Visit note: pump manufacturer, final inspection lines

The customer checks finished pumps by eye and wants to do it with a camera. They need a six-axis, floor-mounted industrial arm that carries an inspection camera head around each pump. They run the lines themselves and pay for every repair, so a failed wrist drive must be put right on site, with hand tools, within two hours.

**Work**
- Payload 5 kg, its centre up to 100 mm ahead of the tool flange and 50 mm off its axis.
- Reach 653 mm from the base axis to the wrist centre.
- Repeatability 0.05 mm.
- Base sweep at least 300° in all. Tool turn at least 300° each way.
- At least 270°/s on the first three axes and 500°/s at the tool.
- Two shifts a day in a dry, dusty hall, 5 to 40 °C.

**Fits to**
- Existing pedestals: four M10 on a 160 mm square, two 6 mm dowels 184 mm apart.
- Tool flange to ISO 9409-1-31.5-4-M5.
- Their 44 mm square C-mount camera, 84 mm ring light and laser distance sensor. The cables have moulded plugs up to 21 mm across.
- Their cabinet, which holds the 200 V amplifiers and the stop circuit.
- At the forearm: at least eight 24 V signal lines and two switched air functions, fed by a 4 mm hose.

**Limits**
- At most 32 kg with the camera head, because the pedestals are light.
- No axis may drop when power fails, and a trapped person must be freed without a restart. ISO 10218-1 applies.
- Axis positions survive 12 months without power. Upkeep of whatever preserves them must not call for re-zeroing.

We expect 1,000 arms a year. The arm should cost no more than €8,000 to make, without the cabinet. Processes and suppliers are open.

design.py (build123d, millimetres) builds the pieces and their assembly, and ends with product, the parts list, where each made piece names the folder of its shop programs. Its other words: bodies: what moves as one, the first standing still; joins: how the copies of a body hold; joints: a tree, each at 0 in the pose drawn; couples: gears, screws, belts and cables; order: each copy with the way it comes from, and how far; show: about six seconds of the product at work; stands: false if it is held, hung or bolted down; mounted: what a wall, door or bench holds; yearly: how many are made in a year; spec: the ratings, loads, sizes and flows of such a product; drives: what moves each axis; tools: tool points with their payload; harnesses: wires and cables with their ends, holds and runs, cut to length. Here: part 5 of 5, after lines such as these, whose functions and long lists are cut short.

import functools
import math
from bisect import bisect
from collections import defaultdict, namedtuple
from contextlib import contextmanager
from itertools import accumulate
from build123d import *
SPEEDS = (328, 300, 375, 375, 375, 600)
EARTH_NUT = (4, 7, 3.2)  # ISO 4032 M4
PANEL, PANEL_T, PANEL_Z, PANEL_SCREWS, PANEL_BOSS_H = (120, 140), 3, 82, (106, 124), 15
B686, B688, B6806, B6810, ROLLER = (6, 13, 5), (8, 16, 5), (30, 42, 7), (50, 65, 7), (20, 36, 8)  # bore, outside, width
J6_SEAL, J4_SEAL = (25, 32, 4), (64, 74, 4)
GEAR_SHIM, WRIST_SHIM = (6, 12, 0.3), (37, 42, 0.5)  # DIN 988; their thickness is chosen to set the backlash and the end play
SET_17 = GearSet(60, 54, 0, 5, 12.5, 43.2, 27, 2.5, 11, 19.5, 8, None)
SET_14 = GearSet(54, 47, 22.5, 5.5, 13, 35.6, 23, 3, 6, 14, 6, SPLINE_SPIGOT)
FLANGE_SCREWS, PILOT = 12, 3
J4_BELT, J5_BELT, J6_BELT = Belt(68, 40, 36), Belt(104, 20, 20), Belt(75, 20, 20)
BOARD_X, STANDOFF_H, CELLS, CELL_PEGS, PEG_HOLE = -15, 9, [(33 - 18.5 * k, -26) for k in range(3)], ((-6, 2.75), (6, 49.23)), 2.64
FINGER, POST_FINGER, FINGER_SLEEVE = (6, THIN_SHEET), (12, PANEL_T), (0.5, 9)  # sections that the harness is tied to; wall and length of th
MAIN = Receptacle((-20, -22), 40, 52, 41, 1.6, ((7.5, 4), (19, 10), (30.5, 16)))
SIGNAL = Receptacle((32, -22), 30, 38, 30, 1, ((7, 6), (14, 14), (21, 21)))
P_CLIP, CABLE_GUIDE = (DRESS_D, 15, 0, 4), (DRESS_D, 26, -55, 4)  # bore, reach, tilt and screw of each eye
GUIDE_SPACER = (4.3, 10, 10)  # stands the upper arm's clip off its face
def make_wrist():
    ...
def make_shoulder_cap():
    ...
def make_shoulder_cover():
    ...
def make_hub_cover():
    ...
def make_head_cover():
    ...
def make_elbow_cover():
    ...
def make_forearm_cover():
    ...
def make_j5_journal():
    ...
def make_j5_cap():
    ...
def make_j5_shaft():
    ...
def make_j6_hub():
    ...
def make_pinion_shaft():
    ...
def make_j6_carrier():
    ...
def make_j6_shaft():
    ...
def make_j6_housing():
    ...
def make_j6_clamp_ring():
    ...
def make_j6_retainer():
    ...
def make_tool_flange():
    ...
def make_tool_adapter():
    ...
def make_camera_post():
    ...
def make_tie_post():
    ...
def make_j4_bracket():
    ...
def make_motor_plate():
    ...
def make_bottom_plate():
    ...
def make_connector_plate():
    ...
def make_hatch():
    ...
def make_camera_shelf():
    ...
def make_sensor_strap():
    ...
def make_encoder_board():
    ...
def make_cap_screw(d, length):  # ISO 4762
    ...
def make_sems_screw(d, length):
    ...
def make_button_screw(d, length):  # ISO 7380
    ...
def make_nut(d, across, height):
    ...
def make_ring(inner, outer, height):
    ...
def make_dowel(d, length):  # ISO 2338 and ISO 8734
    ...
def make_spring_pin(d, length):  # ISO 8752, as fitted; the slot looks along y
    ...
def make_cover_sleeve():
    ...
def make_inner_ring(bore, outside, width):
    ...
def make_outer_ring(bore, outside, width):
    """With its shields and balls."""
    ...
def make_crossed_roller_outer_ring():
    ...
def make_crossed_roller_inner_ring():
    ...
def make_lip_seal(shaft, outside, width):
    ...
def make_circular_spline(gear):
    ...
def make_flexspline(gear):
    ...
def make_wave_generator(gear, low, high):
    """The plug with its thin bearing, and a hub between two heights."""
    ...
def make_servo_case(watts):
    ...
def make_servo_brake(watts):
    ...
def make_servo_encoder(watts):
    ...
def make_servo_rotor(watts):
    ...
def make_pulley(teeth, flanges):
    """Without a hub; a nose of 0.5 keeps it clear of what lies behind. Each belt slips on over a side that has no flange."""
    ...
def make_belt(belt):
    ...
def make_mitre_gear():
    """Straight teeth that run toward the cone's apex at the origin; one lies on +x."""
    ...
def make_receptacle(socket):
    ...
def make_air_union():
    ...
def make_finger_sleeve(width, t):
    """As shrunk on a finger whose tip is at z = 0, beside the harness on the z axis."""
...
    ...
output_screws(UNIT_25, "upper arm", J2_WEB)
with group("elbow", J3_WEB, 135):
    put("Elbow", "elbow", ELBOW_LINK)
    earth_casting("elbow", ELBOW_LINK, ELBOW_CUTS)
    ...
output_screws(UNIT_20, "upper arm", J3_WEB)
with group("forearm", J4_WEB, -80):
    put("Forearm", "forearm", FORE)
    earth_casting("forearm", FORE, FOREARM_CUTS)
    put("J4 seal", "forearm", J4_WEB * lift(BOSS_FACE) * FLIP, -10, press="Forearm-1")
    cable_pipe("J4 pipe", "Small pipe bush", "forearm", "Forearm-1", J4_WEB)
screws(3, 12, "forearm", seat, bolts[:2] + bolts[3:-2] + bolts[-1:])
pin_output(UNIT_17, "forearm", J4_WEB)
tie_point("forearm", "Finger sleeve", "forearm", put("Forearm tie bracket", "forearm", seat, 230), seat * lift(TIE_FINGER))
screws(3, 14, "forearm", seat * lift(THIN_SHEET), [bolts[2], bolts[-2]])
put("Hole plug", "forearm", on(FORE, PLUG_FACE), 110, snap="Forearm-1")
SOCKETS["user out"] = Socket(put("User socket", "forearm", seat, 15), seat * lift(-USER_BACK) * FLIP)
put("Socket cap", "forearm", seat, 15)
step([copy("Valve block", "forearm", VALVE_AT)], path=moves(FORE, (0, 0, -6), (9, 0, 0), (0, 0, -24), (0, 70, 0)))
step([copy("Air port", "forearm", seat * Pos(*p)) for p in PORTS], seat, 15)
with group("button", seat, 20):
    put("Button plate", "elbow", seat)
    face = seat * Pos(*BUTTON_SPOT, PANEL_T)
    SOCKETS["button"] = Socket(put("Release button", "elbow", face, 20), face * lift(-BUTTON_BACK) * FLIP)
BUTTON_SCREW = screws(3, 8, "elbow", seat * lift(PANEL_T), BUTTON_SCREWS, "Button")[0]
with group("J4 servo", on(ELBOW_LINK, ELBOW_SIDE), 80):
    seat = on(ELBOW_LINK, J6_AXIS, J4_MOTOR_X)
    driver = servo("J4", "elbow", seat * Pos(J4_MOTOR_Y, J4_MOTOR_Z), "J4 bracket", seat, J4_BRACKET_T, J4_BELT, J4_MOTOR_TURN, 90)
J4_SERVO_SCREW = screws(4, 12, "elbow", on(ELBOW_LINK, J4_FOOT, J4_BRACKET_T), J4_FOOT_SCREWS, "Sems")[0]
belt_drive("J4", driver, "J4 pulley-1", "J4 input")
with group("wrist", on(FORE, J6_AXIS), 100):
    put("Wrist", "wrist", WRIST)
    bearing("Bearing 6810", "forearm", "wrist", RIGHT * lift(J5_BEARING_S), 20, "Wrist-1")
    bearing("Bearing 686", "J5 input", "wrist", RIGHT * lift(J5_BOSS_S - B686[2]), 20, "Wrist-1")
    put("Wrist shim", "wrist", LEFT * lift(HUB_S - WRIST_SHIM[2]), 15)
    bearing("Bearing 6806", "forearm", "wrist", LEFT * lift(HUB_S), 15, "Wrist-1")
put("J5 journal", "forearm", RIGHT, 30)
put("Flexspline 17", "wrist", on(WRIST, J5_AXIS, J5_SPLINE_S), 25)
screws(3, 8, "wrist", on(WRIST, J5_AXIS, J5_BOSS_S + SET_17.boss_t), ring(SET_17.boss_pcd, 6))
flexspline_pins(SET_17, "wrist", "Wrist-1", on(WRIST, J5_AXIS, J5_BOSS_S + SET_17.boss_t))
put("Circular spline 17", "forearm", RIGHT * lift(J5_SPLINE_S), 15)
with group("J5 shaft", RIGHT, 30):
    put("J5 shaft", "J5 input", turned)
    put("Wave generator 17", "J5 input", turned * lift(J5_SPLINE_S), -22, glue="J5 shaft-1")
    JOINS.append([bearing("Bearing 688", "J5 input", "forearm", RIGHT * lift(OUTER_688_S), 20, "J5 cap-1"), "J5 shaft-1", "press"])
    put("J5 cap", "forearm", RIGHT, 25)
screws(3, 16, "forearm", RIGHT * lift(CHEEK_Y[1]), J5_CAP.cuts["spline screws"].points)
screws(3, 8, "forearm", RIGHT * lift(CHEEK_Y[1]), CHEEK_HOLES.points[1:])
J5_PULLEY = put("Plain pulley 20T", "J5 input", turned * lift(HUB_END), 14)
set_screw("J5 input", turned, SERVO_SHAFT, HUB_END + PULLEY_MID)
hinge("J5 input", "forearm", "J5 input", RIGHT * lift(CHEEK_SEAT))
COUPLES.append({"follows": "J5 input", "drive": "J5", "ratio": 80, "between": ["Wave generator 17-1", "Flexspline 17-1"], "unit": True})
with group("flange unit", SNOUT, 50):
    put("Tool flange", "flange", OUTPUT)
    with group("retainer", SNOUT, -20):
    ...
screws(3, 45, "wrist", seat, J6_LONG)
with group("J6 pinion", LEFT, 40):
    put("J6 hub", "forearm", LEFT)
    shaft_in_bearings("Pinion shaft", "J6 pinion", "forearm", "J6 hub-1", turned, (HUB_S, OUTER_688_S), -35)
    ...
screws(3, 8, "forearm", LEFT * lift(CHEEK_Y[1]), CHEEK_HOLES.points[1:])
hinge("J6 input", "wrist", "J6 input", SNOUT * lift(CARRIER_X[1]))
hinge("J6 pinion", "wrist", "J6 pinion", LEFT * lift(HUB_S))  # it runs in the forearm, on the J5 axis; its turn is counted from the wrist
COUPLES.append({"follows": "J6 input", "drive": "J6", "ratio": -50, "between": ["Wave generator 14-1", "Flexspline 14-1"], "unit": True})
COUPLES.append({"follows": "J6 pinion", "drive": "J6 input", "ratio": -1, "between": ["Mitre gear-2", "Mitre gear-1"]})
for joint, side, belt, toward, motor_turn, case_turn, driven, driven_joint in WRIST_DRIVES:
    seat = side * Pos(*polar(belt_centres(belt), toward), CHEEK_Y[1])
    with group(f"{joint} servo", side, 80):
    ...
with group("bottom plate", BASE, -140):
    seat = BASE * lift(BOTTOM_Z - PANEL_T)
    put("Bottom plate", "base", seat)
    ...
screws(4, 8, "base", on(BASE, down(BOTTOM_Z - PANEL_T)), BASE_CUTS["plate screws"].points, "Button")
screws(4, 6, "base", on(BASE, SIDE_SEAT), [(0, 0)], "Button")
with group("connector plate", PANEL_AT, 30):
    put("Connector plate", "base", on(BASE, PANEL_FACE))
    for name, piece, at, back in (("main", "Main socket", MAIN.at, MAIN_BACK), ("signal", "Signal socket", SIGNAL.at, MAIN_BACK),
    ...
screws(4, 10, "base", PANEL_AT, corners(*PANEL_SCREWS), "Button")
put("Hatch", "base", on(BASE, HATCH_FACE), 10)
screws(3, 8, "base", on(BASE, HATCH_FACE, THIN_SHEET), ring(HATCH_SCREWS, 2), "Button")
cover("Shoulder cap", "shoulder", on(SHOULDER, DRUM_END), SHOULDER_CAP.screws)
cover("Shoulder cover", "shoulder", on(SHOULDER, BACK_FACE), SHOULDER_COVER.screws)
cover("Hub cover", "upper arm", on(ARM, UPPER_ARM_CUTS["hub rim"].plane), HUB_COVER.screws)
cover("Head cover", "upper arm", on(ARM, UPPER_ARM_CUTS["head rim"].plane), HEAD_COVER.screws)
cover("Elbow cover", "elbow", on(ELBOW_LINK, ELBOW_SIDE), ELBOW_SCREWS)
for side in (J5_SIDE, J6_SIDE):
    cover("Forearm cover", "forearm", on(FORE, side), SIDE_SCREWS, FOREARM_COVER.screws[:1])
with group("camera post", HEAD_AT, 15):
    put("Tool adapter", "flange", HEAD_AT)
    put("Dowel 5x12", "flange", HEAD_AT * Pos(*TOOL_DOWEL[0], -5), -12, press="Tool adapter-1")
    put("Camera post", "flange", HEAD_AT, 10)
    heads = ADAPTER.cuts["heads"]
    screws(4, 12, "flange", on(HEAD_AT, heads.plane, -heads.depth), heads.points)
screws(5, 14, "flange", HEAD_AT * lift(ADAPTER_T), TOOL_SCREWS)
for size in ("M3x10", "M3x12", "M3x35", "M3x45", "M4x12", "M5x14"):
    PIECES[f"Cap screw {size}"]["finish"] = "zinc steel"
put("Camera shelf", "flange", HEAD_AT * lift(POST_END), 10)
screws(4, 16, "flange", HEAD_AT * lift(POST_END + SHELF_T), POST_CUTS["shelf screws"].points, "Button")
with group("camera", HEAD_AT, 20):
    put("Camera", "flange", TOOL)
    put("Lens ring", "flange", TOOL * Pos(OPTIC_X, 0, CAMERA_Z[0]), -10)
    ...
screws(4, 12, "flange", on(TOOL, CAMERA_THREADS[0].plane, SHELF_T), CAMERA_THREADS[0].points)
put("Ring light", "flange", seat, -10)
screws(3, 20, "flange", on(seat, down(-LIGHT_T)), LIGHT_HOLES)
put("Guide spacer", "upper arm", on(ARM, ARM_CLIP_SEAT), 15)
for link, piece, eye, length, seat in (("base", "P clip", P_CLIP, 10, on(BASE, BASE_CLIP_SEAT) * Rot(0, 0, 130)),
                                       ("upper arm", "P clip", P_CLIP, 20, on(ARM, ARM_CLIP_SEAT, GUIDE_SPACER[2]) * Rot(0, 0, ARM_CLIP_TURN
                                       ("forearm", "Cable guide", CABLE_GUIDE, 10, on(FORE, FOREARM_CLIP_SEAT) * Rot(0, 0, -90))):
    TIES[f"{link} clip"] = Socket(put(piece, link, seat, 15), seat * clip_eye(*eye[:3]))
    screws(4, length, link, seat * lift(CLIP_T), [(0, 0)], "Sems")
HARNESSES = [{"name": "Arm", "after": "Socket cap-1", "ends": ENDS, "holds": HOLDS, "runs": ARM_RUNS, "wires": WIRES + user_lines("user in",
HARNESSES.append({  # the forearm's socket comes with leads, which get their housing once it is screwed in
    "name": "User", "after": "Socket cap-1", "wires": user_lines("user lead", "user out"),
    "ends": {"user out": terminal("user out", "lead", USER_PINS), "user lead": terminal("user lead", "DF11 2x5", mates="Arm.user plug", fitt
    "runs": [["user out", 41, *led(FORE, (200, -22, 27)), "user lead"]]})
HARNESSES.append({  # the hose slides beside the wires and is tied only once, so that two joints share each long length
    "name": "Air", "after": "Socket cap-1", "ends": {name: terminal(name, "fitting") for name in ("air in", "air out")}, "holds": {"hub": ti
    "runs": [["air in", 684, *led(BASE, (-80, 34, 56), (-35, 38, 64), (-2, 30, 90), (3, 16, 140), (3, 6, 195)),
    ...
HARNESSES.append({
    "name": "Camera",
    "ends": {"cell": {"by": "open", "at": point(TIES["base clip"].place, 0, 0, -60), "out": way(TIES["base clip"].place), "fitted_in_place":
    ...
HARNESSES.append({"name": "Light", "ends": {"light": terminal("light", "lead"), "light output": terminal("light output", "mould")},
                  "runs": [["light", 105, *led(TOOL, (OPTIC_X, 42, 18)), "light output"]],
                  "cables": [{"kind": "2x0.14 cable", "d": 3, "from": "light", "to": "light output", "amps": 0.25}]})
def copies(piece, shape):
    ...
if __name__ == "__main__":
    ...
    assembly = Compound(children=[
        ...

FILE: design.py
        *copies("Servo rotor", make_servo_rotor(100)),  # Servo rotor
        *copies("J4 bracket", make_j4_bracket()),  # J4 bracket
        *copies("Pulley 36T", make_pulley(J4_BELT.driver, flanges=1)),  # Pulley 36T
        *copies("Sems screw M4x12", make_sems_screw(4, 12)),  # Sems screw M4x12
        *copies("Wrist", make_wrist()),  # Wrist
        *copies("Spring pin 3x8", make_spring_pin(3, 8)),  # Spring pin 3x8
        *copies("Bearing 6810 inner ring", make_inner_ring(*B6810)),  # Bearing 6810 inner ring
        *copies("Bearing 6810 outer ring", make_outer_ring(*B6810)),  # Bearing 6810 outer ring
        *copies("Bearing 686 inner ring", make_inner_ring(*B686)),  # Bearing 686 inner ring
        *copies("Bearing 686 outer ring", make_outer_ring(*B686)),  # Bearing 686 outer ring
        *copies("Wrist shim", make_ring(*WRIST_SHIM)),  # Wrist shim
        *copies("Bearing 6806 inner ring", make_inner_ring(*B6806)),  # Bearing 6806 inner ring
        *copies("Bearing 6806 outer ring", make_outer_ring(*B6806)),  # Bearing 6806 outer ring
        *copies("J5 journal", make_j5_journal()),  # J5 journal
        *copies("Flexspline 17", make_flexspline(SET_17)),  # Flexspline 17
        *copies("Circular spline 17", make_circular_spline(SET_17)),  # Circular spline 17
        *copies("J5 shaft", make_j5_shaft()),  # J5 shaft
        *copies("Wave generator 17", make_wave_generator(SET_17, -3, SET_17.width - 0.5)),  # Wave generator 17
        *copies("Bearing 688 inner ring", make_inner_ring(*B688)),  # Bearing 688 inner ring
        *copies("Bearing 688 outer ring", make_outer_ring(*B688)),  # Bearing 688 outer ring
        *copies("J5 cap", make_j5_cap()),  # J5 cap
        *copies("Plain pulley 20T", make_pulley(J5_BELT.driven, flanges=0)),  # Plain pulley 20T
        *copies("Tool flange", make_tool_flange()),  # Tool flange
        *copies("J6 retainer", make_j6_retainer()),  # J6 retainer
        *copies("J6 seal", make_lip_seal(*J6_SEAL)),  # J6 seal
        *copies("Crossed roller inner ring", make_crossed_roller_inner_ring()),  # Crossed roller inner ring
        *copies("Crossed roller outer ring", make_crossed_roller_outer_ring()),  # Crossed roller outer ring
        *copies("J6 housing", make_j6_housing()),  # J6 housing
        *copies("J6 clamp ring", make_j6_clamp_ring()),  # J6 clamp ring
        *copies("Flexspline 14", make_flexspline(SET_14)),  # Flexspline 14
        *copies("Spring pin 2x16", make_spring_pin(2, 16)),  # Spring pin 2x16
        *copies("Circular spline 14", make_circular_spline(SET_14)),  # Circular spline 14
        *copies("J6 carrier", make_j6_carrier()),  # J6 carrier
        *copies("J6 shaft", make_j6_shaft()),  # J6 shaft
        *copies("Wave generator 14", make_wave_generator(SET_14, 0.5, SET_14.width + PILOT)),  # Wave generator 14
        *copies("Gear shim", make_ring(*GEAR_SHIM)),  # Gear shim
        *copies("Mitre gear", make_mitre_gear()),  # Mitre gear
        *copies("Cap screw M3x35", make_cap_screw(3, 35)),  # Cap screw M3x35
        *copies("Cap screw M3x45", make_cap_screw(3, 45)),  # Cap screw M3x45
        *copies("J6 hub", make_j6_hub()),  # J6 hub
        *copies("Pinion shaft", make_pinion_shaft()),  # Pinion shaft
        *copies("Motor plate", make_motor_plate()),  # Motor plate
        *copies("Pulley 20T", make_pulley(J5_BELT.driver, flanges=2)),  # Pulley 20T

        *copies("Sems screw M4x10", make_sems_screw(4, 10)),  # Sems screw M4x10
        *copies("J5 belt", make_belt(J5_BELT)),  # J5 belt
        *copies("J6 servo case", make_servo_case(50)),  # J6 servo case
        *copies("J6 servo brake", make_servo_brake(50)),  # J6 servo brake
        *copies("J6 servo encoder", make_servo_encoder(50)),  # J6 servo encoder
        *copies("J6 servo rotor", make_servo_rotor(50)),  # J6 servo rotor
        *copies("J6 belt", make_belt(J6_BELT)),  # J6 belt
        *copies("Bottom plate", make_bottom_plate()),  # Bottom plate
        *copies("Standoff", make_ring(3, 4.2, STANDOFF_H + PANEL_T)),  # Standoff
        *copies("Encoder board", make_encoder_board()),  # Encoder board
        *copies("Cap screw M3x6", make_cap_screw(3, 6)),  # Cap screw M3x6
        *copies("Tie post", make_tie_post()),  # Tie post
        *copies("Post sleeve", make_finger_sleeve(*POST_FINGER)),  # Post sleeve
        *copies("Button screw M4x8", make_button_screw(4, 8)),  # Button screw M4x8
        *copies("Connector plate", make_connector_plate()),  # Connector plate
        *copies("Main socket", make_receptacle(MAIN)),  # Main socket
        *copies("Signal socket", make_receptacle(SIGNAL)),  # Signal socket
        *copies("Air union", make_air_union()),  # Air union
        *copies("Panel nut", make_nut(12, 17, 4)),  # Panel nut
        *copies("Earth stud", make_cap_screw(4, 16)),  # Earth stud
        *copies("Earth nut", make_nut(*EARTH_NUT)),  # Earth nut
        *copies("Button screw M4x10", make_button_screw(4, 10)),  # Button screw M4x10
        *copies("Hatch", make_hatch()),  # Hatch
        *copies("Shoulder cap", make_shoulder_cap()),  # Shoulder cap
        *copies("Cover sleeve", make_cover_sleeve()),  # Cover sleeve
        *copies("Shoulder cover", make_shoulder_cover()),  # Shoulder cover
        *copies("Hub cover", make_hub_cover()),  # Hub cover
        *copies("Head cover", make_head_cover()),  # Head cover
        *copies("Elbow cover", make_elbow_cover()),  # Elbow cover
        *copies("Forearm cover", make_forearm_cover()),  # Forearm cover
        *copies("Tool adapter", make_tool_adapter()),  # Tool adapter
        *copies("Dowel 5x12", make_dowel(5, 12)),  # Dowel 5x12
        *copies("Camera post", make_camera_post()),  # Camera post
        *copies("Cap screw M4x12", make_cap_screw(4, 12)),  # Cap screw M4x12
        *copies("Cap screw M5x14", make_cap_screw(5, 14)),  # Cap screw M5x14
        *copies("Camera shelf", make_camera_shelf()),  # Camera shelf
        *copies("Button screw M4x16", make_button_screw(4, 16)),  # Button screw M4x16
        *copies("Camera", make_camera()),  # Camera
        *copies("Lens ring", make_lens_ring()),  # Lens ring
        *copies("Lens", make_lens()),  # Lens
        *copies("Sensor strap", make_sensor_strap()),  # Sensor strap
        *copies("Distance sensor", make_sensor()),  # Distance sensor
        *copies("Power plug", make_power_plug()),  # Power plug
        *copies("Data plug", make_data_plug()),  # Data plug
        *copies("Ring light", make_ring_light()),  # Ring light
        *copies("Guide spacer", make_ring(*GUIDE_SPACER)),  # Guide spacer
        *copies("P clip", make_clip(*P_CLIP)),  # P clip
        *copies("Sems screw M4x20", make_sems_screw(4, 20)),  # Sems screw M4x20
        *copies("Cable guide", make_clip(*CABLE_GUIDE)),  # Cable guide
    ])

TORQUES = ((87, 204), (87, 204), (42, 96), (14, 35), (14, 29), (5, 16))  # rated and peak at each joint, N m
MOTORS = [("Stator 85 stack-1", "Rotor 85-1"), ("Stator 85 stack-2", "Rotor 85-2"), ("Stator 70 stack-1", "Rotor 70-1"),
          ("Servo case-1", "Servo rotor-1"), ("Servo case-2", "Servo rotor-2"), ("J6 servo case-1", "J6 servo rotor-1")]

product = {
    "name": "Six-axis inspection arm, 5 kg, 653 mm",
    "yearly": 1000,
    "pieces": PIECES,
    "bodies": dict(BODIES),
    "joins": JOINS,
    "joints": JOINTS,
    "couples": COUPLES,
    "drives": [{"joint": f"J{k + 1}", "by": MOTORS[k], "rated": TORQUES[k][0], "peak": TORQUES[k][1], "speed": SPEEDS[k], "brake": k > 0, **({"with": "J5"} if k == 5 else {})} for k in range(6)],
    "tools": [{"on": "Tool flange-1", "at": point(TOOL), "payload_kg": 5}],
    "harnesses": HARNESSES,
    "order": BENCHES[0],
    "show": [{"move": {"J1": -20, "J2": 12, "J3": -22, "J4": 25, "J5": 14, "J6": -35}, "seconds": 1.2},
             {"move": {"J1": 18, "J2": -25, "J3": -20, "J4": -10, "J5": -70, "J6": 70}, "seconds": 1.4},
             {"move": {"J1": 55, "J2": 10, "J3": -16, "J4": -40, "J5": 55, "J6": 170}, "seconds": 1.4},
             {"move": {"J1": 20, "J2": -15, "J3": -5, "J4": 30, "J5": 10, "J6": 60}, "seconds": 1},
             {"move": {"J1": 0, "J2": 0, "J3": 0, "J4": 0, "J5": 0, "J6": 0}, "seconds": 1}],
    "spec": {"grams": 29000,
             "mates": [["Tool flange-1", "PCD 31.5"], ["Base-1", "holes 160"]]},
    "stands": False,
    "mounted": ["Base-1"],
}
